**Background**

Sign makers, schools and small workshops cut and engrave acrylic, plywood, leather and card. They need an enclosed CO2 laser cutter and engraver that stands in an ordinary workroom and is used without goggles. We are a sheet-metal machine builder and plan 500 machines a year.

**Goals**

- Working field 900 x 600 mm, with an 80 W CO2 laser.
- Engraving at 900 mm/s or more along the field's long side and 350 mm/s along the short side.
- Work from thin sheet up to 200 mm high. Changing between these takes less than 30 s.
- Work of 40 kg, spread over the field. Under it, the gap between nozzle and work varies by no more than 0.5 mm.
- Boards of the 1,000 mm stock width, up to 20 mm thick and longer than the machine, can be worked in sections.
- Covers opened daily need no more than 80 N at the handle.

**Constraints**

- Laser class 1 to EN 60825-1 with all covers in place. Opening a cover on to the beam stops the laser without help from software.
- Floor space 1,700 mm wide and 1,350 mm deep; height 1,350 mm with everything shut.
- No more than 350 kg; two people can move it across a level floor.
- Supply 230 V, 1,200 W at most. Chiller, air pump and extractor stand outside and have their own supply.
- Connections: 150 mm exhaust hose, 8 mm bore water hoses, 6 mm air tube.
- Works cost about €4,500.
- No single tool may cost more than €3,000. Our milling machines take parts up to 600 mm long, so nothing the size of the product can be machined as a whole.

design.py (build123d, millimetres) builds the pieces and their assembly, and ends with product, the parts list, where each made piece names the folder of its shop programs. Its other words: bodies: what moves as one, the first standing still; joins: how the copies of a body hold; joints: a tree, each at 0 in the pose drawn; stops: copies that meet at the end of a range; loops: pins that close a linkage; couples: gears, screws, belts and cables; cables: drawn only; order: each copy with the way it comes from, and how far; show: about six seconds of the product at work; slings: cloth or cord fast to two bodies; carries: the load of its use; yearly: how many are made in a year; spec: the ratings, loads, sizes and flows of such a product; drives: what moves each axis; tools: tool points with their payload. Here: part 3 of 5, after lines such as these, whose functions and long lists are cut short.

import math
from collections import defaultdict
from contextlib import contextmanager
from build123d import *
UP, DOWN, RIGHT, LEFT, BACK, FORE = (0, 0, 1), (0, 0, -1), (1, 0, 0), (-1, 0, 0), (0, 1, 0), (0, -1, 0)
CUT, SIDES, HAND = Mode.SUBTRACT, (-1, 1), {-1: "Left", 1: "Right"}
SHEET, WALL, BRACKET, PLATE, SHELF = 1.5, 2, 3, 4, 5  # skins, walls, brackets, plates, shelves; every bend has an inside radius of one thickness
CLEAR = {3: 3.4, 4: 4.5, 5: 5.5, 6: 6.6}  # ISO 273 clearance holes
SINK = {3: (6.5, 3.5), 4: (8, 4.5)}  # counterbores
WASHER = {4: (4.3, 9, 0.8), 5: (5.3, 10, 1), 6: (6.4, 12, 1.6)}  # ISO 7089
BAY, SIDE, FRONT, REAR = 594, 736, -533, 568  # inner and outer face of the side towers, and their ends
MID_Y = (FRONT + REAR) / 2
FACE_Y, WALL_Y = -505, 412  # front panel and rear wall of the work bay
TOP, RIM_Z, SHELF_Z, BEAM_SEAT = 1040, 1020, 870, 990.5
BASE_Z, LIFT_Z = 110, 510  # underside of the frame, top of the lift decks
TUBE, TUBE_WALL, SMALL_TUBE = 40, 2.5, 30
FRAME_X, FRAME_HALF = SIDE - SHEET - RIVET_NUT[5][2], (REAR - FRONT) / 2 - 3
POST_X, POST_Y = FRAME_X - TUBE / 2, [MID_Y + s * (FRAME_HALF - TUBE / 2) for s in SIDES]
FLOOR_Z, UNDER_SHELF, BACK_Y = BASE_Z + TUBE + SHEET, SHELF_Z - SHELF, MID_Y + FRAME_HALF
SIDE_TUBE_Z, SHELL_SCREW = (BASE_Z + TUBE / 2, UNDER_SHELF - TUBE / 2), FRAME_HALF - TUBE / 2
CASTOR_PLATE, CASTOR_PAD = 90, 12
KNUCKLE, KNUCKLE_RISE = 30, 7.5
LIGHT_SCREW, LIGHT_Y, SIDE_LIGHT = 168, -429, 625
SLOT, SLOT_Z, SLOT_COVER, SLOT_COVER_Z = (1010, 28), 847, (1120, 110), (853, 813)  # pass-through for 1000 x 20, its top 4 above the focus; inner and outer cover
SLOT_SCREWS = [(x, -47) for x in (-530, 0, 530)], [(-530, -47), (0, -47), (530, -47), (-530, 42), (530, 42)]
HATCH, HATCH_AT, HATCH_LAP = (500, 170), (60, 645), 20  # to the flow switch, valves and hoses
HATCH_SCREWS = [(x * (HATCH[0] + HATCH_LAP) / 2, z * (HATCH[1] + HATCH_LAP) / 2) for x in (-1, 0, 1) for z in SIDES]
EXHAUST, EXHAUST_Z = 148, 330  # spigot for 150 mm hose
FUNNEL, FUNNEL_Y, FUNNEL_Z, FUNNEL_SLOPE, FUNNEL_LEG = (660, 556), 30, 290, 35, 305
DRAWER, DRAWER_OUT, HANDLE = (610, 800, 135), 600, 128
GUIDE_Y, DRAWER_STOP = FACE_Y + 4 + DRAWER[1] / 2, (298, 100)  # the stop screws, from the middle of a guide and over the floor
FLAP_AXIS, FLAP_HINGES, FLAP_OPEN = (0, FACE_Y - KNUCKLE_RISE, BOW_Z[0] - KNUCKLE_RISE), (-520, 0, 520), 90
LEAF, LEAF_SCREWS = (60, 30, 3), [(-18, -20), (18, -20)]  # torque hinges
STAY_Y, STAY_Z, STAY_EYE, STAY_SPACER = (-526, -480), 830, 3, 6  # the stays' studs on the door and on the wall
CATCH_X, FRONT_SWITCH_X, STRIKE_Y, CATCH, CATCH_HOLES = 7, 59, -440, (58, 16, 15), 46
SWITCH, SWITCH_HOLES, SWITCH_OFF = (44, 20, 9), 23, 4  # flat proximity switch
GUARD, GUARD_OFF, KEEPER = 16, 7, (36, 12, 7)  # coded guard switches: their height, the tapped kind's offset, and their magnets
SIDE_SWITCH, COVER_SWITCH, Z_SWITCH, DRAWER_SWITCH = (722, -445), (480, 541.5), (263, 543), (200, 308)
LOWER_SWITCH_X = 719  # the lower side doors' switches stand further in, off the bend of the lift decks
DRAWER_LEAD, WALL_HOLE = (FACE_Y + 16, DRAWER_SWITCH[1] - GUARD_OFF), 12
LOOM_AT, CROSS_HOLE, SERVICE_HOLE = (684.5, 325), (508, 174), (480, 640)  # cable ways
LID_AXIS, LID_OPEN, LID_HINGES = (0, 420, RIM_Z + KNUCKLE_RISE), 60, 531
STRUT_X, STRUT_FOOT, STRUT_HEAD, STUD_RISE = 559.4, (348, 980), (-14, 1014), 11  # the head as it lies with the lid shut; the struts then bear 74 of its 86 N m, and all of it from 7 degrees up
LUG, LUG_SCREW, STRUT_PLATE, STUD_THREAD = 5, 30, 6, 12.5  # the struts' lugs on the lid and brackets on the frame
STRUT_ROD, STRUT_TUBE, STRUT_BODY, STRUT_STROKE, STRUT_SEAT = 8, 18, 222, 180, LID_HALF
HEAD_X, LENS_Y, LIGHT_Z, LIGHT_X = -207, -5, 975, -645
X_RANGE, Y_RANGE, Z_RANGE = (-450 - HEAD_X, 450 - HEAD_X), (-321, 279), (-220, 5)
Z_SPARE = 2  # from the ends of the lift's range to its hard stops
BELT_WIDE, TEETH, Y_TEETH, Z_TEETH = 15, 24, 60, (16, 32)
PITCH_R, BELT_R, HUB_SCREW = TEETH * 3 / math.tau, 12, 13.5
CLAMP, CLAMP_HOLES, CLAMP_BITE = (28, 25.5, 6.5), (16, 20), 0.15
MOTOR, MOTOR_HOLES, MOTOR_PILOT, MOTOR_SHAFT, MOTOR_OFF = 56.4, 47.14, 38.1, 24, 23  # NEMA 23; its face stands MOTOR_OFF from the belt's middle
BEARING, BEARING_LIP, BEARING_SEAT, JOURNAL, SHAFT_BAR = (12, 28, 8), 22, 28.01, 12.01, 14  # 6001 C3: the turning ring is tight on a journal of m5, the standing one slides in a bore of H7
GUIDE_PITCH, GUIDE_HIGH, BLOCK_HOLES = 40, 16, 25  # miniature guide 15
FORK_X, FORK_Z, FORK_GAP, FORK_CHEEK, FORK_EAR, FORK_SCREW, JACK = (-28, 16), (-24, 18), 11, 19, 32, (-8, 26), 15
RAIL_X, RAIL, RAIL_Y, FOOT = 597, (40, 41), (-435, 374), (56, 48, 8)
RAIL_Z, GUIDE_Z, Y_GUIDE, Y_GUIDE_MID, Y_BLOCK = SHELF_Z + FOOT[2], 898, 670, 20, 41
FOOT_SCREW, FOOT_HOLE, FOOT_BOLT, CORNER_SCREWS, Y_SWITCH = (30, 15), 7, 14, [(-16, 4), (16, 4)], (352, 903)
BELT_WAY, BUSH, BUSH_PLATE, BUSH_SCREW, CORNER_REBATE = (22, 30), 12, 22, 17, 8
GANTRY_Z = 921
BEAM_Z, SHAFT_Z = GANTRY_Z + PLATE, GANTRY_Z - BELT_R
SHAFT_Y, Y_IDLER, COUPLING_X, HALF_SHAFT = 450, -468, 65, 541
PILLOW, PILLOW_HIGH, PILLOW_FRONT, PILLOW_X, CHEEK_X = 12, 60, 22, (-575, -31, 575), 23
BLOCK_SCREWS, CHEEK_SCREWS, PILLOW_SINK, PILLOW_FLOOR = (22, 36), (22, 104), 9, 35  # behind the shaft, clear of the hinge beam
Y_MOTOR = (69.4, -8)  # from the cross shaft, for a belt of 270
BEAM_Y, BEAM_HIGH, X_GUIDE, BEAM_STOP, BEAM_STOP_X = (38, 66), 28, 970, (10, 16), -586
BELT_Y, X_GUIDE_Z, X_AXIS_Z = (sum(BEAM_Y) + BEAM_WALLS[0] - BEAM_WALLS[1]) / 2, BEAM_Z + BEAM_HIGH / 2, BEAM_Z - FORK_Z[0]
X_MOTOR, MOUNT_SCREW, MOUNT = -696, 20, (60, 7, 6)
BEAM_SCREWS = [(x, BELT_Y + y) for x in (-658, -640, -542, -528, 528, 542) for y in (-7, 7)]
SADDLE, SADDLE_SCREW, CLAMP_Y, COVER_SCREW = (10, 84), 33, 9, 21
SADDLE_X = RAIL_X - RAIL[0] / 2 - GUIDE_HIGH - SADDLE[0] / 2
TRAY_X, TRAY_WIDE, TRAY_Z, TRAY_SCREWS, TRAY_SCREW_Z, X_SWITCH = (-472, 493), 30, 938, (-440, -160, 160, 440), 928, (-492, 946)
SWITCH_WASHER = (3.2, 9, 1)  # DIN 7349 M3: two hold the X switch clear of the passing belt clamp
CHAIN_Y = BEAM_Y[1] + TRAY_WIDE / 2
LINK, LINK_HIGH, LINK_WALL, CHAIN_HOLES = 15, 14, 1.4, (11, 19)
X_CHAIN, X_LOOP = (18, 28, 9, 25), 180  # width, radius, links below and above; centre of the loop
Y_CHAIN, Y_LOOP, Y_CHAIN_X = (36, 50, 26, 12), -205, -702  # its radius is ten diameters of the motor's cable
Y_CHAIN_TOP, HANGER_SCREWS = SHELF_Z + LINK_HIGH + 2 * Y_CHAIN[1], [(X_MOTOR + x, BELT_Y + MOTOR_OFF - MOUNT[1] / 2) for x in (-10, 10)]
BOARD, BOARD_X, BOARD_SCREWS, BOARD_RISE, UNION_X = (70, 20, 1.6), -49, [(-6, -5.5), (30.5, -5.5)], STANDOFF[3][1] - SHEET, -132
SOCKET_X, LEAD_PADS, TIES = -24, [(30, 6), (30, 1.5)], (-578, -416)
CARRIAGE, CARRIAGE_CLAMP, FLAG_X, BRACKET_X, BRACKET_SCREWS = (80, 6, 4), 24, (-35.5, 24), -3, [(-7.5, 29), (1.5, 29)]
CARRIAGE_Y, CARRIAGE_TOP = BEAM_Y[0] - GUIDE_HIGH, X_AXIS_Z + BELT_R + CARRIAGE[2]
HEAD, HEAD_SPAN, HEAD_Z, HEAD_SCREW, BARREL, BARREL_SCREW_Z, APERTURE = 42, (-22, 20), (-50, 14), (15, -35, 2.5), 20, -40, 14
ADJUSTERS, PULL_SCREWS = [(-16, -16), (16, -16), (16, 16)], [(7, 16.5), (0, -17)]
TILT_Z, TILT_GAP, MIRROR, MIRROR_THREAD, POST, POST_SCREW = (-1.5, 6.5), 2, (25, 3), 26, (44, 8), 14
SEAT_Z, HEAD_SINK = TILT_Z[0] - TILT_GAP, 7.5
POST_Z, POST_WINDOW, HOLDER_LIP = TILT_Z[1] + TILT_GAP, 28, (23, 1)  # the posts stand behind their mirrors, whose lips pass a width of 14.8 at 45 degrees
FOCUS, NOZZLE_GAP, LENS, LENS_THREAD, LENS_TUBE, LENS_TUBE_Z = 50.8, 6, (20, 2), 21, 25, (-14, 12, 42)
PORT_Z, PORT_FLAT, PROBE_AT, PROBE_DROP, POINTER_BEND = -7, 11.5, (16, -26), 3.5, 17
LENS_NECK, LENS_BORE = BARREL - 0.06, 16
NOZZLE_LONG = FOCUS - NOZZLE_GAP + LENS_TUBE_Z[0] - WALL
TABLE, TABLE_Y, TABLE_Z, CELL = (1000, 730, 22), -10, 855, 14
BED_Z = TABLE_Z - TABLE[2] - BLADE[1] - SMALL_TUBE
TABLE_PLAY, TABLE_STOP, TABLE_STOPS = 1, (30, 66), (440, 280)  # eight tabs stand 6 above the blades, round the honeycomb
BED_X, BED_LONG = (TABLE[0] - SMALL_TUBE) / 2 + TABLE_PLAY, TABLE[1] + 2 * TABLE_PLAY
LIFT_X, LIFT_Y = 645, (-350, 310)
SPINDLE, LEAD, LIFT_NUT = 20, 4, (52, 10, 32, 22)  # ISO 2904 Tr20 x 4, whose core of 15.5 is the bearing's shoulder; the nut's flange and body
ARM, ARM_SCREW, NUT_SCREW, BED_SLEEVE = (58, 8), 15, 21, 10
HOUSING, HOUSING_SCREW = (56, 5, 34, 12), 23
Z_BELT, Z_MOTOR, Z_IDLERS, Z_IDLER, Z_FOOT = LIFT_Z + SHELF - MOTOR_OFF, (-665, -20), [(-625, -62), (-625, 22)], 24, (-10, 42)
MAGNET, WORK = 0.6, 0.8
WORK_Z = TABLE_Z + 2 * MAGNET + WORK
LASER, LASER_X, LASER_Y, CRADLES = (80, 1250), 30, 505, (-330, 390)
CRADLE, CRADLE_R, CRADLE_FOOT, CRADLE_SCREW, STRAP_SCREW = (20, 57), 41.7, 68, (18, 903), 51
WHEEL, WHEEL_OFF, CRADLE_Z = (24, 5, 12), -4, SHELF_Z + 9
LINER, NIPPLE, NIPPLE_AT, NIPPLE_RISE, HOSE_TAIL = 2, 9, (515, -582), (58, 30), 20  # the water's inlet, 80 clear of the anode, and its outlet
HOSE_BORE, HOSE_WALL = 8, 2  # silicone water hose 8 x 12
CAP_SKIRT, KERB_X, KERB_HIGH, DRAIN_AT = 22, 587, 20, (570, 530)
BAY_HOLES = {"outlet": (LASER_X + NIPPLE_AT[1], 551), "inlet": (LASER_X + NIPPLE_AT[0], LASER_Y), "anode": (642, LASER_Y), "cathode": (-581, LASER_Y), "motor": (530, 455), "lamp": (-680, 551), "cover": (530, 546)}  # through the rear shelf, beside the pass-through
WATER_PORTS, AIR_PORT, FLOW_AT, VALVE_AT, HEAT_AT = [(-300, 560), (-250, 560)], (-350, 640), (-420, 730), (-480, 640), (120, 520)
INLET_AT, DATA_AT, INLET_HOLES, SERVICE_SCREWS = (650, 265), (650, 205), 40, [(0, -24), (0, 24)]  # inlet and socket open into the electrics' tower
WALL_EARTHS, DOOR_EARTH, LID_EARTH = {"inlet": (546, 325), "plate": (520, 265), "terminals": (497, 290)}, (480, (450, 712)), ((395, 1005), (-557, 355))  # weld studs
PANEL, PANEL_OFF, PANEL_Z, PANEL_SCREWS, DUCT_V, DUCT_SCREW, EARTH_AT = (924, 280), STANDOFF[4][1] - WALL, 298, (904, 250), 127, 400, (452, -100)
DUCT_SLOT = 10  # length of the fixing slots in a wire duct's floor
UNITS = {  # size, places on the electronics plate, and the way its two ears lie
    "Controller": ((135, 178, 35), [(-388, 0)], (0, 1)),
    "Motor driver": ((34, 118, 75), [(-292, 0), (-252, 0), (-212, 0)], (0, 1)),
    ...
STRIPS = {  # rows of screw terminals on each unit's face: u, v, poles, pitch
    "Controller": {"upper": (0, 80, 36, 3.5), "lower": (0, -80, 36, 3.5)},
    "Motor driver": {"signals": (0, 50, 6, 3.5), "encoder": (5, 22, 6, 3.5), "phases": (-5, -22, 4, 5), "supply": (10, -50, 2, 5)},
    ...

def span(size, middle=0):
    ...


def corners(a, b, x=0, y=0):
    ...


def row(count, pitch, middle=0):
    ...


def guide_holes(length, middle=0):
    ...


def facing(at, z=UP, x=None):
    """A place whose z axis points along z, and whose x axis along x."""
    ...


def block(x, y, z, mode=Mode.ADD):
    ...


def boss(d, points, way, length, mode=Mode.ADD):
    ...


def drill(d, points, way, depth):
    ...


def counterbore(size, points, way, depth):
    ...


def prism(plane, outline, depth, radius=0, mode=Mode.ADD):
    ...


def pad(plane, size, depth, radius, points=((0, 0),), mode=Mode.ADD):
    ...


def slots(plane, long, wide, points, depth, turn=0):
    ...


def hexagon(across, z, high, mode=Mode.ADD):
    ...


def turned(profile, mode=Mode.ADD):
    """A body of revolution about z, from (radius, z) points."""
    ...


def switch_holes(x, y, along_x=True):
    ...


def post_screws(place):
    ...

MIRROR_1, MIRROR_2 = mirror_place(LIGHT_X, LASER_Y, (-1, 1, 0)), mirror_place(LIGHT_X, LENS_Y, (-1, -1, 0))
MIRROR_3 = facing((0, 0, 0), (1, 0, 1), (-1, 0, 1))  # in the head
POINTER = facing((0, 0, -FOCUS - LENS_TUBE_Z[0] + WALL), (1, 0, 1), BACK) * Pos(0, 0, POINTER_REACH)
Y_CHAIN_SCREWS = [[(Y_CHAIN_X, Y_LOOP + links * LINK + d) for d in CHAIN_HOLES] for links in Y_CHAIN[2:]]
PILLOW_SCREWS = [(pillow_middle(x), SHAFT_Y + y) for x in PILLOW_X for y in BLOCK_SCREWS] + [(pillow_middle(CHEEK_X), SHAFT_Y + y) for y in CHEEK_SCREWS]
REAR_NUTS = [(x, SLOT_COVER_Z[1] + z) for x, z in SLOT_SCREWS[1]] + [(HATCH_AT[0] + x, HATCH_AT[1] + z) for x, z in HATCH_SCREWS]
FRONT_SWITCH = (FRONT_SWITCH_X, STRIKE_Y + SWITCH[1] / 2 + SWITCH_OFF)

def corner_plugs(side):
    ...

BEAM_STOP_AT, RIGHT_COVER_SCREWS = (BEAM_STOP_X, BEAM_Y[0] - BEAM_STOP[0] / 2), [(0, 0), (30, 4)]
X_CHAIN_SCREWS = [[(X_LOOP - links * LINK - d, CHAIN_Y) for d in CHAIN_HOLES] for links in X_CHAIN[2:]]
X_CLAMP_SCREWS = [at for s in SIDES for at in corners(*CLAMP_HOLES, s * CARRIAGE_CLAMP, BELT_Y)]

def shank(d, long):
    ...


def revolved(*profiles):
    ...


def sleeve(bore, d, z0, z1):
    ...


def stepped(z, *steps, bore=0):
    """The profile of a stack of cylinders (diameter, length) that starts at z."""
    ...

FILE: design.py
def make_lift_buffer():  # lies on the housing; the nut comes down on it
    return revolved(sleeve(SPINDLE + 2, HOUSING[2], 0, BED_Z - ARM[1] - LIFT_NUT[1] + Z_RANGE[0] - Z_SPARE - LIFT_Z - HOUSING[3]))


def make_lift_bush():  # r6 outside, H7 inside once pressed in
    return revolved(sleeve(8.01, BUSH + 0.03, 0, FOOT[2]))


# ---------------------------------------------------------------- bought: table, sheets and work


def make_honeycomb():
    wide, long, high = TABLE
    r, step = (CELL - 0.3) / math.sqrt(3), CELL * math.sqrt(3) / 2
    middles = [(x, y + (k % 2 - 0.5) * CELL / 2) for k, x in enumerate(row(int((wide - 44) / step), step)) for y in row((long - 48) // CELL, CELL)]
    cells = [Wire.make_polygon([(x + r * math.cos(k * math.tau / 6), y - r * math.sin(k * math.tau / 6)) for k in range(6)]) for x, y in middles]
    with BuildPart() as p:
        extrude(Face(Wire.make_rect(wide, long), cells), high, dir=UP, clean=False)
    return p.part


def curled_sheet(flat, curl, rise, wide):
    """A magnetic sheet that lies flat for a length along x and then curls up."""
    with BuildPart() as p:
        with BuildSketch(Plane.XZ):
            with BuildLine():
                for lift in (0, MAGNET):
                    Line((0, lift), (flat, lift))
                    TangentArc((flat, lift), (flat + curl, rise + lift), tangent=(1, 0))
                Line((0, 0), (0, MAGNET))
                Line((flat + curl, rise), (flat + curl, rise + MAGNET))
            make_face()
        extrude(amount=wide / 2, both=True)
    return p.part


def make_left_magnetic_sheet():  # its edge lies under the rail all along
    return curled_sheet(298, 45, 9, 368)


def make_corner_magnetic_sheet():
    return curled_sheet(333, 45, 9, 452)


def make_right_magnetic_sheet():
    return curled_sheet(346, 45, 9, 418)


def make_rear_magnetic_sheet():
    return curled_sheet(340, 78, 22, 428)


def make_front_magnetic_sheet():
    return curled_sheet(85, 54, 14, 650)


def make_workpiece():  # a length of imitation leather, the rest of its roll lying on the left
    with BuildPart() as p:
        with BuildSketch(Plane.XZ):
            with Locations((0, 21)):
                Ellipse(44, 21)
                Ellipse(38, 15, mode=CUT)
            Rectangle(502, WORK, align=Align.MIN)
        extrude(amount=141, both=True)
    return p.part


# ---------------------------------------------------------------- bought: optics, services and controls


def make_laser_tube():  # gas jacket, water jacket and bore
    r, end = LASER[0] / 2, LASER[1] / 2 - 30
    with BuildPart() as p:
        turned([(5, -end), (17, -end), (17, 25 - end), (r, 50 - end), (r, end - 50), (17, end - 25), (17, end), (5, end)])
        turned([(15, 30 - end), (r - 2.5, 52 - end), (r - 2.5, end - 52), (15, end - 30)], CUT)
        turned(sleeve(14, 26, 5 - end, end - 5), CUT)
        inlet, outlet = NIPPLE_RISE  # water comes in below at the anode and leaves on top, by an elbow
        boss(NIPPLE, [(0, -14, NIPPLE_AT[0])], FORE, inlet - 14)
        boss(NIPPLE + 2, [(0, 15, NIPPLE_AT[1])], BACK, outlet - 10)
        boss(NIPPLE, [(0, outlet, NIPPLE_AT[1])], RIGHT, HOSE_TAIL)
        drill(6, [(0, -11, NIPPLE_AT[0])], FORE, inlet)
        drill(7, [(0, 11, NIPPLE_AT[1])], BACK, outlet - 7.5)
        drill(6, [(0, outlet, NIPPLE_AT[1])], RIGHT, HOSE_TAIL)
    return p.part


def make_laser_tube_end():
    return revolved(stepped(0, (38, 20), (28, 10), bore=10))


def make_tube_liner():  # squeezed by 15 % in its cradle
    return revolved(sleeve(LASER[0], LASER[0] + 2 * LINER, *span(CRADLE[0])))


def make_anode_cap():  # stretched over the tube's live end; its skirt covers the glass neck
    with BuildPart() as p:
        turned(stepped(-CAP_SKIRT, (44, CAP_SKIRT + 34)))
        fillet(p.edges().sort_by(Axis.Z)[-1], 4)
        drill(36, [(0, 0, -CAP_SKIRT)], UP, CAP_SKIRT + 30)
        drill(6, [(0, 0, BAY_HOLES["anode"][0] - LASER_X - LASER[1] / 2 + 30)], FORE, 22)
    return p.part


def hose_clip(tail):  # its band takes in the wall of the hose's end under it
    hose = tail + 2 * HOSE_WALL
    with BuildPart() as p:
        turned(sleeve(tail, hose + 2, *span(7)))
        block(span(5), (hose / 2, hose / 2 + 3.5), span(7))
    return p.part


def make_hose_clip():
    return hose_clip(HOSE_BORE)


def make_nipple_clip():
    return hose_clip(NIPPLE)


def make_mirror():
    return revolved(stepped(0, MIRROR))


def make_lens():
    with BuildPart() as p:
        with BuildSketch(Plane.XZ):
            with BuildLine():
                Polyline((0, LENS[1] + 0.25), (0, 0), (LENS[0] / 2, 0), (LENS[0] / 2, LENS[1]), (7.5, LENS[1]))
                TangentArc((0, LENS[1] + 0.25), (7.5, LENS[1]), tangent=(1, 0))
            make_face()
        revolve(axis=Axis.Z)
    return p.part


def make_thumb_screw():
    with BuildPart() as p:
        turned(shank(4, 16) + [(4, 0), (4, 4.5), (3.5, 5), (0, 5)])
        with PolarLocations(4.1, 12):
            Cylinder(0.5, 5, align=(Align.CENTER, Align.CENTER, Align.MIN), mode=CUT)
    return p.part


def make_height_wheel():  # DIN 653 M6
    d, thick, long = WHEEL
    with BuildPart() as p:
        turned(shank(6, long) + [(d / 2, 0), (d / 2, thick), (0, thick)])
        with PolarLocations(d / 2 + 0.1, 30):
            Cylinder(0.5, thick, align=(Align.CENTER, Align.CENTER, Align.MIN), mode=CUT)
    return p.part


MIRROR_SPRING, SPRING_FREE = (0.7, 5.2, 6), 8.5  # wire, outside, fitted length; free length


def make_mirror_spring():
    wire, outer, long = MIRROR_SPRING
    return revolved(sleeve(outer - 2 * wire, outer, 0, long))


def make_air_elbow():
    with BuildPart() as p:
        turned(stepped(-4, (5, 8), (9, 9)))
        hexagon(8, 0, 4)
        boss(12, [(-6, 0, 13)], RIGHT, 27)
        drill(2.5, [(0, 0, -4)], UP, 17)
        drill(6, [(21, 0, 13)], LEFT, 23)
    return p.part


def make_air_union():
    with BuildPart() as p:
        turned(stepped(-18, (7, 6), (9.5, 24), (7, 6)))
        hexagon(11, -4, 8)
        drill(6, [(0, 0, -18)], UP, 36)
    return p.part


def make_loom_socket():
    with BuildPart() as p:
        pad(Plane.XY, (20, 17), 7, 0.8)
        block((-10, 2), span(1.5), (6, 7), CUT)
    return p.part


def make_red_pointer():
    return revolved(stepped(-5, (5, 5), (8, 18)))


def make_focus_probe():
    return revolved(stepped(-NOZZLE_LONG - WALL - PROBE_DROP, (3, NOZZLE_LONG + WALL + PROBE_DROP - 6), (5, 6), (8, 24)))


def flat_switch(high, off, hole, deep):  # senses at its +y edge
    with BuildPart() as p:
        pad(Plane.XY, SWITCH, high, 2, [(0, off)])
        drill(hole, switch_holes(0, 0), UP, deep)
    return p.part


def make_proximity_switch():
    return flat_switch(SWITCH[2], SWITCH_OFF, CLEAR[3], SWITCH[2])


def make_guard_switch():
    return flat_switch(GUARD, SWITCH_OFF, CLEAR[3], GUARD)


def make_lid_switch():
    return flat_switch(GUARD, GUARD_OFF, 3, 8)


def make_drawer_switch():
    return make_lid_switch()


def make_guard_magnet():
    with BuildPart() as p:
        pad(Plane.XY, KEEPER, KEEPER[2], 2)
        counterbore(3, [(*at, KEEPER[2]) for at in switch_holes(0, 0)], DOWN, KEEPER[2])
    return p.part


def make_work_light():
    with BuildPart() as p:
        pad(Plane.YZ.offset(-300), (14, 8), 600, 2, [(0, 8)])
        boss(9, [(s * LIGHT_SCREW, 0) for s in SIDES], UP, 4)
        drill(4, [(s * LIGHT_SCREW, 0) for s in SIDES], UP, 6)
    return p.part


def make_hose_bulkhead():
    with BuildPart() as p:
        turned(stepped(-26, (8, 16), (12, 10), (8, 22)))
        hexagon(17, 0, 5)
        drill(5.5, [(0, 0, -26)], UP, 48)
    return p.part


def make_air_bulkhead():
    with BuildPart() as p:
        turned(stepped(-16, (12, 30)))
        hexagon(17, 0, 5)
        drill(6, [(0, 0, -16)], UP, 30)
    return p.part


def make_heat_sensor():
    with BuildPart() as p:
        turned(stepped(-40, (5, 30), (12, 10)))
        hexagon(17, 0, 5)
    return p.part


def service_foot():
    pad(Plane.XY, (20, 58), 8, 3)
    drill(4, SERVICE_SCREWS, UP, 8)


def make_water_switch():
    with BuildPart() as p:
        service_foot()
        pad(Plane.XY, (60, 32), 28, 4)
        boss(8, [(-48, 0, 14)], RIGHT, 96)
        drill(5.5, [(-48, 0, 14)], RIGHT, 96)
    return p.part


def make_air_valves():
    with BuildPart() as p:
        service_foot()
        pad(Plane.XY, (70, 32), 66, 2)
        pad(Plane.XY.offset(66), (24, 28), 28, 3, [(s * 16, 0) for s in SIDES])
        drill(6, [(-35, 0, 56)], RIGHT, 70)
    return p.part


def make_mains_inlet():
    with BuildPart() as p:
        prism(Plane.XY, [(-15.5, -26), (15.5, -26), (26, 0), (15.5, 26), (-15.5, 26), (-26, 0)], 3, 3)
        pad(Plane.XY, (27, 47), -26, 2)
        prism(Plane.XY.offset(3), [(-12, -21), (12, -21), (12, -10), (7, -5), (-7, -5), (-12, -10)], -17, mode=CUT)
        for x, y in ((-7, -15), (0, -11), (7, -15)):
            block(span(2, x), span(4, y), (-14, 0))
        pad(Plane.XY.offset(3), (20, 13), 3, 1, [(0, 14)])
        drill(CLEAR[3], [(x, 0) for x in span(INLET_HOLES)], UP, 3)
    return p.part


def make_data_socket():
    with BuildPart() as p:
        boss(22, [(0, 0)], DOWN, 24)
        pad(Plane.XY, (INLET_HOLES + 10, 28), 3, 8)
        drill(CLEAR[3], [(x, 0) for x in span(INLET_HOLES)], UP, 3)
        block(span(12), span(10), (-12, 3), CUT)
    return p.part


def make_stop_switch():
    return revolved(stepped(-47, (21, 34), (22, 13), (29.5, 1)), sleeve(22.1, 29.5, 1, 9), sleeve(20.1, 29.5, 9, 11))


def make_stop_button():
    with BuildPart() as p:
        turned(stepped(6, (22, 3), (20, 13), (40, 14)))
        fillet(p.edges().sort_by(Axis.Z)[-1], 8)
    return p.part


def make_reset_switch():
    return make_stop_switch()


def make_reset_button():
    with BuildPart() as p:
        turned(stepped(6, (22, 3), (20, 6)))
        fillet(p.edges().sort_by(Axis.Z)[-1], 1)
    return p.part


def make_key_switch():
    with BuildPart() as p:
        turned(stepped(-47, (21, 34), (22, 13), (29.5, 10), (18, 8)))
        block(span(3), (10, 12.7), (-1.2, 0))
        pad(Plane.XZ.offset(-1), (20, 24), 2, 6, [(0, 29)])
    return p.part


def make_lamp_base():
    return revolved(stepped(-13, (22, 13), (60, 12), (25, 50), (50, 30)))


def make_lamp_dome():
    with BuildPart() as p:
        turned(stepped(92, (50, 40), (47, 2), (50, 40)))
        fillet(p.edges().sort_by(Axis.Z)[-1], 6)
    return p.part


def make_keypad():
    with BuildPart() as p:
        pad(Plane.XY, (100, 160), 10, 8)
        pad(Plane.XY, (59, 109), -16, 4)
        pad(Plane.XY.offset(10), (72, 54), -0.6, 1, [(0, 42)], CUT)
        pad(Plane.XY.offset(10), (15, 12), 0.8, 3, [(x, y) for x in row(4, 21) for y in row(4, 18, -36)])
        drill(3, [(0, y) for y in span(140)], UP, 8)
    return p.part


def unit_case(name):
    """A case with two fixing ears, and its screw terminals."""
    (wide, high, deep), _, (u, v) = UNITS[name]
    pad(Plane.XY, (wide, high), deep, 2)
    pad(Plane.XY, (wide + 20, 20) if u else (20, high + 20), 4, 2)
    drill(CLEAR[4], [(s * u * (wide / 2 + 5), s * v * (high / 2 + 5)) for s in SIDES], UP, 4)
    for x, y, poles, pitch in STRIPS[name].values():
        block(span(pitch * poles + 1, x), span(9, y), (deep, deep + 6))
        drill(2.5, [(at, y, deep + 6) for at in row(poles, pitch, x)], DOWN, 1)
    return Plane.XY.offset(deep)


def fan_grille(face, at):
    with BuildSketch(face) as rings:
        with Locations(at):
            for r in (32, 24, 16):
                Circle(r)
                Circle(r - 5, mode=CUT)
            Rectangle(70, 4, mode=CUT)
            Rectangle(4, 70, mode=CUT)
    extrude(rings.sketch, -3, mode=CUT)


def make_controller():
    with BuildPart() as p:
        unit_case("Controller")
    return p.part


def make_motor_driver():
    with BuildPart() as p:
        unit_case("Motor driver")
        for z in row(7, 9, 40):
            block((11, 17), span(118), span(5, z), CUT)
    return p.part


def make_control_supply():
    with BuildPart() as p:
        face = unit_case("Control supply")
        slots(face, 20, 4, [(0, y) for y in row(9, 10, 12)], -2)
    return p.part


def make_timer_board():
    with BuildPart() as p:
        unit_case("Timer board")
    return p.part


def make_safety_relay():
    with BuildPart() as p:
        unit_case("Safety relay")
    return p.part


def make_guard_terminals():
    with BuildPart() as p:
        unit_case("Guard terminals")
    return p.part


def make_motor_supply():
    with BuildPart() as p:
        fan_grille(unit_case("Motor supply"), (0, 55))
    return p.part


def make_contactor():
    with BuildPart() as p:
        unit_case("Contactor")
    return p.part

def make_mains_terminals():
    with BuildPart() as p:
        unit_case("Mains terminals")
    return p.part


def make_laser_supply():
    with BuildPart() as p:
        fan_grille(unit_case("Laser supply"), (60, 20))
        boss(16, [(140, 50, 38)], RIGHT, 12)
    return p.part


def make_wire_duct():  # without its clip-on lid
    with BuildPart() as p:
        block(span(860), span(25), (0, 65))
        block(span(860), span(22), (2, 65), CUT)
        with Locations(*[(x, 0, 38) for x in row(42, 20)]):
            Box(8, 30, 58, mode=CUT)
        slots(Plane.XY, DUCT_SLOT, CLEAR[4], [(s * DUCT_SCREW, 0) for s in SIDES], 2)
    return p.part


def make_earth_tag():  # its eye clears a stud's flange, so that it lies on the bare sheet
    with BuildPart() as p:
        pad(Plane.XY, (11, 21), 2, 5, [(0, 5)])
        drill(5.7, [(0, 0)], UP, 2)
    return p.part


def make_cable_tie():
    with BuildPart() as p:
        turned(sleeve(13, 15, -2.5, 2.5))
        block(span(5), (7, 10.5), span(5))
    return p.part


def make_cable_band():
    return revolved(sleeve(13, 15, *span(16)))


# ---------------------------------------------------------------- where each copy goes, in the order of assembly

places, bodies, joins, joints, couples, stops, loops, steps, earths = defaultdict(list), defaultdict(list, frame=[]), [], [], [], [], [], [[]], {}


def along(place, way=UP):
    """A direction of a place, in the machine's axes."""
    return [round(v, 5) + 0 for v in (place * Pos(way)).position - place.position]


def copy(name, place, body="frame"):
    places[name].append(place)
    bodies[body].append(f"{name}-{len(places[name])}")
    return bodies[body][-1]


def step(names, way=UP, travel=100, **more):
    moves = {"from": way, "travel": travel} if steps[-1] and not {"path", "in_place"} & set(more) else {}
    steps[-1].append({"put": names, **moves, **more})
    return names


def put(name, place, body="frame", way=UP, travel=100, path=None, **held):
    """One copy in a step of its own; held names its joins, such as weld=[...]."""
    this = copy(name, place, body)
    step([this], way, travel, **({"path": path} if path else {}))
    joins.extend([this, other, kind] for kind, others in held.items() for other in others)
    return this


def screws(kind, d, long, place, points, body="frame", washers=False, **more):
    """Screws whose heads bear at points of a place, driven along its -z. On the axes and their drives, screws and set screws get medium threadlocker."""
    if washers:
        step([copy(f"Washer M{d}", place * Pos(*at), body) for at in points], along(place), long + 5, **more)
        place *= Pos(0, 0, WASHER[d][2])
    return step([copy(f"{kind} screw M{d}x{long}", place * Pos(*at), body) for at in points], along(place), long + 5, **more)


def locking_nuts(d, place, points, body="frame"):
    step([copy(f"Locking nut M{d}", place * Pos(*at), body) for at in points], along(place), 15)


def set_in(name, host, spots, body="frame"):
    """Clinched and riveted threads; studs and standoffs come from the sheet's far side."""
    names = step([copy(name, place, body) for place in spots], along(spots[0], UP if "nut" in name else DOWN), 25)
    joins.extend([this, host, "crimp" if "Rivet" in name else "press"] for this in names)


def behind(place, points, z=0):
    return [place * facing((*at, z), DOWN) for at in points]


def earth_stud(key, place, host, body="frame"):
    """Welded on, and masked for the coating."""
    put("Earth stud", place, body, along(place), 15, weld=[host])
    earths[key] = place


def earth_tag(key, body="frame"):
    place = earths[key]
    put("Earth tag", place, body, along(place), 15)
    put("Washer M4", place * Pos(0, 0, 2), body, along(place), 15)
    locking_nuts(4, place, [(0, 0, 2 + WASHER[4][2])], body)


@contextmanager
def bench(way=UP, travel=200, **more):
    """What is put inside is built aside, and goes in as one."""
    steps.append([])
    yield
    inside = steps.pop()
    name = f"unit {sum(map(len, bodies.values()))}.{len(steps)}"
    steps[-1].append({"group": name, "steps": inside})
    step(["@" + name], way, travel, **more)


def joint(name, kind, on, at, axis, **more):
    joints.append({"name": name, "type": kind, "on": on, "moves": name, "at": list(at), "axis": list(axis), **more})


def thread_belt(name, place, body="frame"):
    return step([copy(name, place, body)], in_place="threaded")[0]


def belted(follower, driver, belt_copy, **more):
    couples.append({"follows": follower[0], "drive": driver[0], "between": [follower[1], driver[1]], "belt": belt_copy, **more})


def outward(side, at):
    return facing(at, (side, 0, 0), (0, side, 0))


def handed(side, x, y, z):
    return Location((side * x, y, z), (0, 0, 90 - 90 * side))


def barrel(at, axis, toward, on):
    return put("Hinge barrel", facing(at, -Vector(axis), toward), way=list(-Vector(toward)), travel=30, weld=[on])


def eye(at, axis, toward, on, body):
    return put("Hinge eye", facing(at, axis, toward) * Pos(0, 0, 0.1 if axis == UP else 0.6), body, list(-Vector(toward)), 30, weld=[on])


def set_screw(wheel, shaft_d, body):
    place = wheel * Pos(shaft_d / 2 + 4.5, 0, HUB_SCREW) * Rot(0, 90, 0)
    put("Set screw", place, body, along(place), 15)


def bearing(place, body, way, travel):
    return step([copy("Bearing outer ring", place), copy("Bearing inner ring", place, body)], way, travel)[1]


def motor_unit(kind, wheel, place, on, body):
    with bench(along(place, DOWN), 45):
        pair = step([copy(f"{kind} motor", place, on), copy(f"{kind} rotor", place, body)])
        hub = place * Pos(0, 0, MOTOR_OFF) * Rot(180, 0, 0)
        this = put(wheel, hub, body, along(place), 30)
        set_screw(hub, 8, body)
    joint(body, "hinge", on, place.position, along(place))
    return pair, (body, this)


def idler_unit(place, on, body, long):
    with bench():
        put("Idler fork", place, on)
        hub = place * Rot(90, 0, 0)
        wheel, _ = step([copy("Idler wheel", hub, body), copy("Idler race", hub, on)], DOWN, 45)
        put("Idler axle", hub, on, along(hub), 45)
        screws("Cap", 4, 20, place * facing((FORK_X[1], 0, 0), RIGHT), [(s * JACK, 0) for s in SIDES], on)
    screws("Cap", 4, long, place, [(FORK_SCREW[0], s * FORK_SCREW[1], FORK_Z[0] + 6) for s in SIDES], on)
    joint(body, "hinge", on, place.position, along(hub))
    return body, wheel


def guide_unit(axis, long, place, at, on, body):
    _, rider = step([copy(f"{axis} guide", place, on), copy(f"{axis} block", place * Pos(at, 0, 0), body)], along(place), 30)
    screws("Cap", 3, 10, place, [(x, 0, 5.5) for x in guide_holes(long) if abs(x - at) > 35], on)
    screws("Cap", 3, 10, place, [(x, 0, 5.5) for x in guide_holes(long) if abs(x - at) <= 35], on, aside={rider: [80 * v for v in along(place, RIGHT)]})
    step([copy("End buffer", place * Pos(x, 0, 0), on) for x in span(long + 18)], along(place), 20)


def switch(place, body="frame", long=12):
    put("Proximity switch", place, body, along(place), 15)
    screws("Cap", 3, long, place * Pos(0, 0, SWITCH[2]), switch_holes(0, 0), body)


def guard_switch(place):
    put("Guard switch", place, travel=20)
    screws("Cap", 3, 20, place * Pos(0, 0, GUARD), switch_holes(0, 0))


def guard_magnet(place, body, host=None):
    if host:
        put("Magnet pad", place, body, along(place), 15, weld=[host])
    put("Guard magnet", place * Pos(0, 0, BRACKET), body, along(place), 15)
    screws("Cap", 3, 6, place * Pos(0, 0, BRACKET + KEEPER[2] - SINK[3][1]), switch_holes(0, 0), body)


def nutted(name, ring, place, thick, body="frame", *riders, **more):
    step([copy(name, place, body), *[copy(rider, place, its) for rider, its in riders]], along(place), 60)
    step([copy(ring, place * Pos(0, 0, -thick) * Rot(180, 0, 0), body)], along(place, DOWN), 50, **more)


def mirror_unit(name, place, body, way, top, tips):  # its tilt is set once and locked by the nuts, and is no joint
    back = along(place)
    with bench(along(place, way), 20):
        put(name, place, body)
        put("Mirror", place, body, back, 15)
        put("Mirror ring", place * Pos(0, 0, MIRROR[1]), body, back, 15)
    step([copy("Nut M4", place * Pos(*at, top), body) for at in ADJUSTERS], back, 10)
    step([copy("Thumb screw", place * Pos(*at, tips + 16), body) for at in ADJUSTERS], back, 20)
    step([copy("Mirror spring", place * Pos(*at, top), body) for at in PULL_SCREWS], back, 15)
    screws("Cap", 3, 20, place * Pos(0, 0, top + MIRROR_SPRING[2]), PULL_SCREWS, body)


def mirror_on_post(place, thick, body):
    put("Mirror post", place, body)
    screws("Cap", 4, 12, facing((0, 0, BEAM_Z - thick), DOWN), [(x, -y) for x, y in post_screws(place)], body, washers=True)
    mirror_unit("Mirror holder", place, body, DOWN, POST_Z + POST[1], TILT_Z[1])


def rear_face(x, z, y=BACK_Y + WALL):
    return facing((x, y, z), BACK, LEFT)


def side_tube(side, z, way, *welds):
    place = handed(side, POST_X, MID_Y, z)
    this = put("Side tube", place, way=way, weld=welds)
    set_in("Rivet nut M5", this, [place * facing((TUBE / 2, s * SHELL_SCREW, 0), RIGHT) for s in SIDES])
    return this


WALL_AT = {s: facing((s * (BAY + WALL / 2) - WALL / 2, 0, 0), RIGHT) for s in SIDES}


def weld_cabinet():  # MIG on the tubes, stitch welds on the sheets; coated as one
    cross = put("Cross tube", Pos(0, MID_Y, SIDE_TUBE_Z[0]))
    sills = {s: side_tube(s, SIDE_TUBE_Z[0], (s, 0, 0), cross) for s in SIDES}
    fore, back = [put("Cross tube", Pos(0, y, SIDE_TUBE_Z[0]), weld=sills.values()) for y in (FACE_Y + WALL + TUBE / 2, POST_Y[1])]
    feet = [(s, handed(-s, CASTOR_PLATE / 2 - FRAME_X, y, BASE_Z - CASTOR_PAD)) for s in SIDES for y in span(2 * FRAME_HALF - CASTOR_PLATE, MID_Y)]
    for s, place in feet:
        put("Castor plate", place, way=DOWN, travel=30, weld=[sills[s], fore if place.position.Y < 0 else back])
    floor = put("Floor", Pos(0, 0, BASE_Z + TUBE), weld=[*sills.values(), fore, back])
    guides = [put("Drawer guide", outward(s, (s * (DRAWER[0] / 2 + 1), GUIDE_Y, FLOOR_Z)), weld=[floor]) for s in SIDES]
    put("Funnel", Pos(0, FUNNEL_Y, FUNNEL_Z), weld=guides)
    walls, rails, shelves = [], [], []
    for s in SIDES:
        posts = [put("Post", Pos(s * POST_X, y, sum(SIDE_TUBE_Z) / 2), weld=[sills[s]]) for y in POST_Y]
        with bench(travel=400):
            walls.append(put("Inner wall", WALL_AT[s], weld=[floor]))
            set_in("Wall stud", walls[-1], [outward(-s, (s * (BAY + WALL), STAY_Y[1], STAY_Z))])
            if s > 0:
                set_in("Standoff M4", walls[-1], [WALL_AT[s] * Pos(*at) for at in corners(*PANEL_SCREWS, MID_Y, PANEL_Z)])
                set_in("Clinch nut M3", walls[-1], behind(WALL_AT[s], switch_holes(*Z_SWITCH, False)))
        put(f"{HAND[s]} lift deck", Pos(0, 0, LIFT_Z), way=(s, 0, 0), travel=160, weld=[walls[-1], *posts])
        for z in DOOR_EARTH[1]:
            earth_stud((s, z, "post"), facing((s * POST_X, POST_Y[1] - TUBE / 2, z), FORE, LEFT), posts[1])
        rails.append(side_tube(s, SIDE_TUBE_Z[1], UP, *posts))
        shelves.append(put("Side shelf", Pos(0, 0, UNDER_SHELF) if s > 0 else Location((0, 0, SHELF_Z), (0, 180, 0)), travel=200, weld=[rails[-1], walls[-1]]))
    put("Front sill", Pos(0, 0, SHELF_Z), travel=200, weld=shelves)
    with bench(travel=200):
        place = facing((0, WALL_Y + WALL, 0), FORE)
        wall = put("Rear wall", place, weld=shelves)
        set_in("Clinch nut M4", wall, behind(place * Pos(0, SLOT_COVER_Z[0]), SLOT_SCREWS[0]))
    shelf = put("Rear shelf", Pos(0, 0, UNDER_SHELF), travel=200, weld=[wall, *rails])
    put("Shelf kerb", facing((KERB_X, 0, SHELF_Z), RIGHT), weld=[shelf, wall])
    beam = put("Hinge beam", Pos(0, WALL_Y + WALL + SMALL_TUBE / 2, RIM_Z - SMALL_TUBE / 2), weld=[wall])
    with bench(FORE):
        place = facing((0, FACE_Y, 0), FORE)
        front = put("Front panel", place, weld=[fore, *walls])
        set_in("Clinch nut M5", front, behind(place, [(x + u, FLAP_AXIS[2] + v) for x in FLAP_HINGES for u, v in LEAF_SCREWS], -WALL))
    with bench(BACK):
        place = facing((0, BACK_Y, 0), FORE)
        rear = put("Rear panel", place * Pos(0, 0, -WALL), weld=[back, shelf])
        set_in("Clinch nut M4", rear, [place * Pos(*at) for at in REAR_NUTS])
    for key, at in WALL_EARTHS.items():
        earth_stud(key, WALL_AT[1] * Location((*at, WALL), 180), walls[1])
    put("Exhaust spigot", rear_face(0, EXHAUST_Z), way=BACK, weld=[rear])
    for s, side_shelf in zip(SIDES, shelves):
        put("Idler pad", facing((s * RAIL_X, Y_IDLER - FORK_SCREW[0], SHELF_Z), UP, FORE), weld=[side_shelf])
        put("Strut bracket", facing((s * (STRUT_SEAT + STRUT_PLATE / 2) - STRUT_PLATE / 2, *STRUT_FOOT), RIGHT), weld=[wall, beam])
        barrel((s * LID_HINGES, *LID_AXIS[1:]), (-s, 0, 0), DOWN, beam)
        eye((s * (LID_HINGES - KNUCKLE), *LID_AXIS[1:]), (-s, 0, 0), DOWN, beam, "frame")
    earth_stud("bracket", facing((-STRUT_SEAT, *LID_EARTH[0]), RIGHT, FORE), "Strut bracket-1")
    for _, place in feet:  # the machine stands on the pads, so the wheels and swivels are no joints
        step([copy("Castor", place), copy("Castor wheel", place * Location((56, 0, 28 + CASTOR_PAD - BASE_Z), (90, 0, 0)))], DOWN, 30)


def fit_services():
    for key in earths:
        earth_tag(key)
    for k, s in enumerate(SIDES, 1):
        put("Wall grommet", outward(s, (s * (BAY + WALL), *DRAWER_LEAD)), way=(s, 0, 0), travel=20, snap=[f"Inner wall-{k}"])
    for at in BAY_HOLES.values():
        put("Grommet", Pos(*at, SHELF_Z), travel=200, snap=["Rear shelf-1"])
    put("Grommet", Pos(*BAY_HOLES["anode"], LIFT_Z), path=[[0, 0, 20], [150, 0, 0]], snap=["Right lift deck-1"])
    trims = [copy("Loom trim", Pos(s * LOOM_AT[0], LOOM_AT[1], z - SHELF)) for s in SIDES for z in (LIFT_Z, SHELF_Z)]
    step(trims + [copy("Cross trim", WALL_AT[s] * Pos(*CROSS_HOLE)) for s in SIDES] + [copy("Service trim", WALL_AT[s] * Pos(*SERVICE_HOLE)) for s in SIDES], in_place="wound")  # pushed on round the edge
    for name, place, points in zip(("Inner", "Outer"), (facing((0, WALL_Y, SLOT_COVER_Z[0]), FORE), rear_face(0, SLOT_COVER_Z[1])), SLOT_SCREWS):
        put(f"{name} slot cover", place, way=along(place))
        screws("Button", 4, 6, place * Pos(0, 0, SHEET), points)
    for k, at in enumerate(WATER_PORTS, 1):
        nutted("Hose bulkhead", "Bulkhead nut", rear_face(*at), WALL)
        put("Hose clip", rear_face(*at) * Pos(0, 0, -22.5), way=FORE, travel=20, clamp=[f"Hose bulkhead-{k}"])
    nutted("Air bulkhead", "Bulkhead nut", rear_face(*AIR_PORT), WALL)
    nutted("Heat sensor", "Bulkhead nut", rear_face(*HEAT_AT), WALL)
    for name, (x, z) in (("Water switch", FLOW_AT), ("Air valves", VALVE_AT)):
        put(name, facing((x, BACK_Y, z), FORE), way=FORE)
        screws("Button", 4, 10, rear_face(x, z), SERVICE_SCREWS)
    for s in SIDES:
        put("Hose clip", places["Water switch"][0] * facing((s * 44.5, 0, 14), RIGHT), way=(s, 0, 0), travel=20, clamp=["Water switch-1"])
    put("Service hatch", rear_face(*HATCH_AT), way=BACK)
    screws("Button", 4, 6, rear_face(*HATCH_AT) * Pos(0, 0, SHEET), HATCH_SCREWS)
    catch = Pos(CATCH_X, STRIKE_Y + CATCH[1] / 2, SHELF_Z)
    put("Door catch", catch)
    screws("Cap", 3, 10, catch, [(x, 0, 3) for x in span(CATCH_HOLES)])
    switch(facing((BAY + WALL, *Z_SWITCH), RIGHT, DOWN), long=14)
    for s in SIDES:
        guard_switch(facing((s * SIDE_SWITCH[0], SIDE_SWITCH[1], SHELF_Z), UP, (0, -s, 0)))
    guard_switch(facing((*FRONT_SWITCH, SHELF_Z), UP, LEFT))
    guard_switch(Pos(*COVER_SWITCH, SHELF_Z))
    for s in SIDES:
        guard_switch(facing((s * LOWER_SWITCH_X, SIDE_SWITCH[1], LIFT_Z), UP, (0, -s, 0)))
    put("Drawer switch", facing((DRAWER_SWITCH[0], FACE_Y + WALL, DRAWER_SWITCH[1]), BACK), path=[[0, 10, 0], [0, 0, -70], [0, -150, 0]])
    screws("Button", 3, 8, facing((0, FACE_Y, 0), FORE), switch_holes(*DRAWER_SWITCH))


def fit_lift():
    wheels = []
    for k, (s, y) in enumerate([(s, y) for s in SIDES for y in LIFT_Y], 1):
        body, foot, out = f"lift screw {k}", handed(s, LIFT_X, y, LIFT_Z), (s, 0, 0)
        with bench(out):
            put("Lift housing", foot)
            inner = bearing(foot * Pos(0, 0, HOUSING[3] - BEARING[2]), body, UP, 20)
        screws("Cap", 5, 10, foot, [(0, v * HOUSING_SCREW, HOUSING[1]) for v in SIDES], washers=True)
        hub, arm = handed(s, LIFT_X, y, Z_BELT) * Rot(180, 0, 0), handed(s, LIFT_X, y, BED_Z - ARM[1])
        put("Lift buffer", foot * Pos(0, 0, HOUSING[3]), way=out, travel=150, rests=[f"Lift housing-{k}"])
        with bench(out, 300):
            put("Lift arm", arm, "bed")
            rider = put("Lift nut", arm, "bed", DOWN, 30)
            screws("Cap", 5, 16, arm, [(0, v * NUT_SCREW, ARM[1]) for v in SIDES], "bed")
        spindle = put("Lift screw", foot * Pos(0, 0, HOUSING[3]), body, travel=450, press=[inner])  # a sleeve backs the inner ring from below
        wheels.append((body, put("Lift pulley", hub, body, DOWN, 40)))
        set_screw(hub, BEARING[0], body)
        joint(body, "hinge", "frame", foot.position, UP)
        couples.append({"follows": body, "drive": "z", "ratio": -360 / LEAD, "between": [spindle, rider], "unit": True})
    face = facing((*Z_MOTOR, LIFT_Z + SHELF), DOWN)
    for k, at in enumerate(Z_IDLERS, 1):
        body = f"lift roller {k}"
        wheels.append((body, step([copy("Tension roller", Pos(*at, Z_BELT), body), copy("Tension roller post", Pos(*at, Z_BELT))], DOWN, 40)[0]))
        joint(body, "hinge", "frame", (*at, Z_BELT), UP)
    screws("Cap", 6, 40, facing((0, 0, Z_BELT - 12), DOWN), [(x, -y) for x, y in Z_IDLERS])
    locking_nuts(6, Pos(0, 0, LIFT_Z), Z_IDLERS)
    with bench(path=[[0, 0, 40], [-200, 0, 0]]):
        put("Lift motor bracket", Pos(*Z_MOTOR, LIFT_Z))
        pair, wheel = motor_unit("Lift", "Lift motor pulley", face, "frame", "z motor")
        screws("Cap", 5, 10, Pos(face.position) * Pos(0, 0, 5), corners(MOTOR_HOLES, MOTOR_HOLES))
    screws("Cap", 5, 12, Pos(*Z_MOTOR, LIFT_Z + SHELF), [(Z_FOOT[0], s * Z_FOOT[1]) for s in SIDES], washers=True, path=[[0, 0, 45], [-200, 0, 0]])
    loop = thread_belt("Lift belt", Pos(0, 0, Z_BELT))
    for follower in (wheel, *wheels[4:]):
        belted(follower, wheels[0], loop, crossed=follower != wheel)
    middle, bolts = BED_Z + SMALL_TUBE / 2, [at for y in LIFT_Y for at in corners(2 * BED_X, 2 * ARM_SCREW, 0, y)]
    with bench(travel=300):
        ends = span(BED_LONG - SMALL_TUBE, TABLE_Y)
        cross = [put("Bed cross tube", Pos(0, ends[0], middle), "bed")]
        sides = [put("Bed side tube", Pos(s * BED_X, TABLE_Y, middle), "bed", weld=cross) for s in SIDES]
        cross.append(put("Bed cross tube", Pos(0, ends[1], middle), "bed", weld=sides))
        for x, y in bolts:
            put("Bed sleeve", Pos(x, y, BED_Z), "bed", weld=[sides[x > 0]])
        for y, tube in zip(span(BED_LONG - 2 * SMALL_TUBE - WALL, TABLE_Y), cross):
            put("Blade comb", facing((0, y, BED_Z + SMALL_TUBE), FORE), "bed", weld=[tube])
        for s, side, end in zip(SIDES, sides, cross):
            for v in SIDES:
                put("Table stop", outward(s, (s * (BED_X + SMALL_TUBE / 2), TABLE_Y + v * TABLE_STOPS[1], BED_Z)), "bed", weld=[side])
                put("Table stop", facing((v * TABLE_STOPS[0], TABLE_Y + s * BED_LONG / 2, BED_Z), (0, s, 0), (-s, 0, 0)), "bed", weld=[end])
    screws("Cap", 6, 40, Pos(0, 0, BED_Z + SMALL_TUBE), bolts, "bed", washers=True)
    return pair


def fit_y_rails():
    for s in SIDES:
        inward, feet = (-s, 0, 0), [handed(s, RAIL_X, y, SHELF_Z) for y in LIFT_Y]
        with bench(path=[[0, 0, 20], [0, -10, 0], [-s * 120, 0, 0], [0, 0, 200]]):
            put(f"{HAND[s]} Y rail", Pos(s * RAIL_X, 0, RAIL_Z))
            guide_unit("Y", Y_GUIDE, facing((s * (RAIL_X - RAIL[0] / 2), Y_GUIDE_MID, GUIDE_Z), inward), Y_BLOCK - Y_GUIDE_MID, "frame", "gantry")
            saddle = outward(-s, (s * SADDLE_X, Y_BLOCK, GUIDE_Z))
            put("Y saddle", saddle, "gantry", inward, 20)
            screws("Cap", 3, 10, saddle * Pos(0, 0, SADDLE[0] / 2 - SINK[3][1]), corners(BLOCK_HOLES, BLOCK_HOLES), "gantry")
            put(f"{HAND[s]} corner block", Pos(s * RAIL_X, RAIL_Y[1], RAIL_Z), way=BACK, travel=20)
            screws("Cap", 4, 40, facing((s * RAIL_X, WALL_Y - 0.5 - SINK[4][1], RAIL_Z), BACK, LEFT), CORNER_SCREWS)
            for plug in corner_plugs(s):
                screws("Cap", 5, 6, Pos(s * RAIL_X, RAIL_Y[1], RAIL_Z) * plug, [(0, 0)])
            for foot in feet:
                put("Rail foot", foot, way=DOWN, travel=20)
                screws("Cap", 4, 8, foot * facing((0, 0, SINK[4][1]), DOWN), [(0, v * FOOT_BOLT) for v in SIDES])
            if s < 0:
                switch(outward(s, (s * (RAIL_X + RAIL[0] / 2), *Y_SWITCH)))
        for foot in feet:
            screws("Cap", 5, 14, foot, [(FOOT_SCREW[0], v * FOOT_SCREW[1], FOOT[2]) for v in SIDES], washers=True)
            steady = foot * Pos(LIFT_X - RAIL_X, 0, 0)
            with bench():
                put("Lift bush", steady, way=DOWN, travel=15, press=[put("Bush plate", steady)])
            screws("Cap", 5, 14, steady, [(0, v * BUSH_SCREW, FOOT[2]) for v in SIDES], washers=True)


def fit_y_drive():  # with the couplings slid apart, its middle lifts out for a new belt
    body, wheels = "y shaft", {}

    def on_shaft(x, way):
        return facing((x, SHAFT_Y, SHAFT_Z), (way, 0, 0), UP)

    def support(name, x, spindle):
        s = 1 if x > 0 else -1
        place = outward(-s, (x, SHAFT_Y, SHAFT_Z))
        joins.append([bearing(place * Pos(0, 0, PILLOW - BEARING[2]), body, (s, 0, 0), 70), spindle, "press"])
        put(name, place, way=(s, 0, 0), travel=70)

    with bench(path=[[0, 0, 30], [0, 40, 0], [0, 0, 160]]):
        centre = put("Centre shaft", on_shaft(0, 1), body)
        large = put("Reduction pulley", on_shaft(0, -1), body, LEFT)
        set_screw(on_shaft(0, -1), SHAFT_BAR, body)
        support("Y motor cheek", CHEEK_X, centre)
        face = facing((CHEEK_X, SHAFT_Y + Y_MOTOR[0], SHAFT_Z + Y_MOTOR[1]), LEFT, UP)
        pair, small = motor_unit("Servo", "Motor pulley", face, "frame", "y motor")
        screws("Button", 4, 25, face * Pos(0, 0, PILLOW), corners(MOTOR_HOLES, MOTOR_HOLES))
        step([copy("Washer M4", place) for place in behind(face, corners(MOTOR_HOLES, MOTOR_HOLES), -5)], RIGHT, 110)
        locking_nuts(4, face * facing((0, 0, -5 - WASHER[4][2]), DOWN), corners(MOTOR_HOLES, MOTOR_HOLES))
        belted(small, (body, large), thread_belt("Reduction belt", facing((0, SHAFT_Y, SHAFT_Z), RIGHT)))
        support("Bearing block", PILLOW_X[1], centre)
        for s in SIDES:
            out, hubs = (s, 0, 0), [on_shaft(s * COUPLING_X, way) for way in (-s, s)]
            put("Coupling hub", hubs[0] * Rot(0, 0, -45), body, out, 30)
            put("Coupling spider", hubs[0] * Rot(0, 0, -45), body, out, 30)
            put("Coupling hub", hubs[1] * Rot(0, 0, -45), body, out, 30)
            half = put("Half shaft", on_shaft(s * (COUPLING_X + 1 + HALF_SHAFT / 2), 1), body, out, 30)
            support("Right bearing block" if s > 0 else "Bearing block", s * PILLOW_X[2], half)
            wheels[s] = body, put("Shaft pulley", on_shaft(s * RAIL_X, -s), body, out, 40)
            for hub in (*hubs, on_shaft(s * RAIL_X, -s)):
                set_screw(hub, 12, body)
    screws("Cap", 5, 40, Pos(0, 0, SHELF_Z + PILLOW_FLOOR), PILLOW_SCREWS)
    joint(body, "hinge", "frame", (0, SHAFT_Y, SHAFT_Z), LEFT)
    for s in SIDES:
        idler = idler_unit(facing((s * RAIL_X, Y_IDLER, SHAFT_Z), UP, FORE), "frame", f"{HAND[s].lower()} y idler", 12)
        clamp = put("Y belt clamp", facing((s * RAIL_X, CLAMP_Y, GANTRY_Z), UP, BACK), "gantry")
        loop = thread_belt("Y belt", facing((s * RAIL_X, Y_IDLER, SHAFT_Z), RIGHT))
        belted(idler, wheels[s], loop)
        belted(wheels[s], ("y", clamp), loop, ratio=360 / (3 * TEETH))
    return pair


def fit_gantry():
    g = "gantry"
    with bench():
        put("X beam", Pos(0, 0, BEAM_Z), g)
        guide_unit("X", X_GUIDE, facing((0, BEAM_Y[0], X_GUIDE_Z), FORE), HEAD_X, g, "head")
        step([copy(f"{HAND[s]} end plate", Pos(0, 0, GANTRY_Z), g) for s in SIDES], DOWN, 20)
        put("Beam stop", Pos(*BEAM_STOP_AT, BEAM_Z), g)
        screws("Cap", 4, 20, Pos(0, 0, BEAM_Z + BEAM_STOP[1]), [BEAM_STOP_AT], g)
        screws("Cap", 4, 10, facing((0, 0, GANTRY_Z), DOWN), [(x, -y) for x, y in BEAM_SCREWS], g)
        with bench(BACK, 30):
            tray, under = put("Chain tray", Pos(0, BEAM_Y[1], TRAY_Z - SHEET), g), Pos(0, 0, TRAY_Z - SHEET)
            set_in("Clinch nut M3", tray, behind(under, X_CHAIN_SCREWS[0]), g)
            set_in("Standoff M3", tray, [under * Pos(BOARD_X + x, CHAIN_Y + y) for x, y in BOARD_SCREWS], g)
        screws("Button", 3, 8, facing((0, BEAM_Y[1] + SHEET, TRAY_SCREW_Z), BACK), [(x, 0) for x in TRAY_SCREWS], g)
        home = facing((X_SWITCH[0], BEAM_Y[1], X_SWITCH[1]), BACK, LEFT)
        step([copy("Switch washer", home * Pos(*at), g) for at in switch_holes(0, 0)], BACK, 15)
        switch(home * Pos(0, 0, SWITCH_WASHER[2]), g, long=14)
        face = facing((X_MOTOR, BELT_Y + MOTOR_OFF, X_AXIS_Z), FORE)
        put("X motor mount", Pos(face.position), g, BACK, 40)
        screws("Cap", 5, 10, Pos(X_MOTOR, BELT_Y, BEAM_Z), [(s * MOUNT_SCREW, 0) for s in SIDES], g)
        pair, wheel = motor_unit("Servo", "Motor pulley", face, g, "x motor")
        screws("Cap", 5, 12, face * facing((0, 0, -5), DOWN), corners(MOTOR_HOLES, MOTOR_HOLES), g)
        idler = idler_unit(Pos(RAIL_X, BELT_Y, X_AXIS_Z), g, "x idler", 10)
        clamp = put("X belt clamp", Pos(HEAD_X, BELT_Y, X_AXIS_Z + BELT_R), "head")
        loop = thread_belt("X belt", facing((X_MOTOR, BELT_Y, X_AXIS_Z), FORE), g)
        belted(wheel, ("x", clamp), loop, ratio=-360 / (3 * TEETH))
        belted(idler, wheel, loop)
        put("X carriage", Pos(HEAD_X, CARRIAGE_Y, X_GUIDE_Z), "head")
        screws("Cap", 3, 6, facing((HEAD_X, CARRIAGE_Y - CARRIAGE[1] + SINK[3][1], X_GUIDE_Z), FORE), corners(BLOCK_HOLES, BLOCK_HOLES), "head")
        screws("Cap", 3, 10, Pos(HEAD_X, 0, CARRIAGE_TOP), X_CLAMP_SCREWS, "head")
        mirror_on_post(MIRROR_2, PLATE, g)
        with bench(LEFT, 60):
            put("Y chain hanger", Pos(0, 0, Y_CHAIN_TOP), g)
            put("Y drag chain", outward(-1, (Y_CHAIN_X, Y_LOOP, (SHELF_Z + Y_CHAIN_TOP) / 2)), g, LEFT, 60)
            screws("Button", 3, 5, facing((0, 0, Y_CHAIN_TOP - LINK_WALL), DOWN), [(x, -y) for x, y in Y_CHAIN_SCREWS[1]], g)
        screws("Button", 4, 10, Pos(0, 0, Y_CHAIN_TOP + BRACKET), HANGER_SCREWS, g)
    screws("Cap", 4, 12, Pos(0, Y_BLOCK, BEAM_Z), corners(2 * SADDLE_X, 2 * SADDLE_SCREW), g)
    screws("Button", 3, 5, Pos(0, 0, SHELF_Z + LINK_WALL), Y_CHAIN_SCREWS[0])
    for s in SIDES:
        put(f"{HAND[s]} clamp cover", Pos(s * RAIL_X, CLAMP_Y, BEAM_Z), g)
        screws("Cap", 3, 12, Pos(s * RAIL_X, CLAMP_Y, BEAM_Z + WALL), corners(*CLAMP_HOLES[::-1]), g)
    screws("Cap", 3, 6, Pos(-RAIL_X, CLAMP_Y, BEAM_Z + WALL), corners(2 * COVER_SCREW, CLAMP_HOLES[0]), g)
    screws("Button", 4, 6, Pos(RAIL_X, CLAMP_Y, BEAM_Z + WALL), RIGHT_COVER_SCREWS, g)
    return pair


HEAD_AT, LENS_AT = Pos(HEAD_X, LENS_Y, LIGHT_Z), Pos(HEAD_X, LENS_Y, WORK_Z + FOCUS)
NOZZLE_AT = LENS_AT * Pos(0, 0, LENS_TUBE_Z[0] - WALL) * Rot(0, 0, 90)
ELBOW_AT = NOZZLE_AT * facing((0, -PORT_FLAT, PORT_Z), FORE) * Rot(0, 0, 100)
BOARD_AT, BUNDLE = Pos(BOARD_X, CHAIN_Y, TRAY_Z + BOARD_RISE), (84.5, TRAY_Z + 10)

def fit_head():
    h, g, roof = "head", "gantry", Pos(HEAD_X, 0, CARRIAGE_TOP)
    with bench(FORE, 100):
        put("Head body", HEAD_AT, h)
        mirror_unit("Mirror plate", HEAD_AT * MIRROR_3, h, UP, TILT_Z[1], SEAT_Z)
        put("Lens tube", LENS_AT, h, DOWN, 40)  # set for height and locked by its thumb screw; no joint
        put("Thumb screw", HEAD_AT * facing((-LENS_NECK / 2 - 16, 0, BARREL_SCREW_Z), LEFT), h, LEFT, 20)
        put("Lens", LENS_AT, h, DOWN, 25)
        put("Lens ring", LENS_AT * Rot(180, 0, 0), h, DOWN, 25)
        put("Sensor plate", NOZZLE_AT, h, DOWN, 20)
        put("Nozzle", NOZZLE_AT, h, DOWN, 30)
        put("Air elbow", ELBOW_AT, h, along(ELBOW_AT), 20)
        put("Red pointer", NOZZLE_AT * POINTER, h, along(NOZZLE_AT * POINTER), 20)
        put("Focus probe", NOZZLE_AT * Pos(*PROBE_AT, WALL), h, UP, 36)
        for place, travel in ((NOZZLE_AT * POINTER * facing((0, 0, -WALL), DOWN), 8), (NOZZLE_AT * facing((*PROBE_AT, 0), DOWN), 40)):
            put("Thin nut", place, h, along(place), travel)
    screws("Cap", 4, 45, HEAD_AT * facing((0, HEAD_SCREW[2] - HEAD / 2, HEAD_SCREW[1]), FORE), [(s * HEAD_SCREW[0], 0) for s in SIDES], h)
    step([copy(f"{HAND[s]} limit flag", roof * Pos(x, BELT_Y, WALL / 2), h) for s, x in zip(SIDES, FLAG_X)])
    screws("Button", 4, 6, roof, [(x, BELT_Y, WALL) for x in FLAG_X], h)
    put("Chain bracket", roof * Pos(BRACKET_X, 0, 0), h)
    screws("Button", 4, 8, roof * Pos(0, 0, BRACKET), BRACKET_SCREWS, h)
    with bench():
        board = put("Interface board", BOARD_AT, g)
        put("Loom socket", BOARD_AT * Pos(SOCKET_X, 0, BOARD[2]), g, travel=20, solder=[board])
    screws("Cap", 3, 6, BOARD_AT * Pos(0, 0, BOARD[2]), BOARD_SCREWS, g)
    step([copy("X drag chain", facing((X_LOOP, CHAIN_Y, TRAY_Z + LINK_HIGH / 2 + X_CHAIN[1]), FORE), g)])
    screws("Button", 3, 5, Pos(0, 0, TRAY_Z + LINK_WALL), X_CHAIN_SCREWS[0], g)
    screws("Button", 3, 5, Pos(0, 0, TRAY_Z + 2 * X_CHAIN[1] + LINK_WALL), X_CHAIN_SCREWS[1], h)
    put("Air union", facing((UNION_X, *BUNDLE), RIGHT), g)
    step([copy(name, facing((x, *BUNDLE), RIGHT), g) for name, x in zip(("Cable band", "Cable tie"), TIES)], in_place="tied")
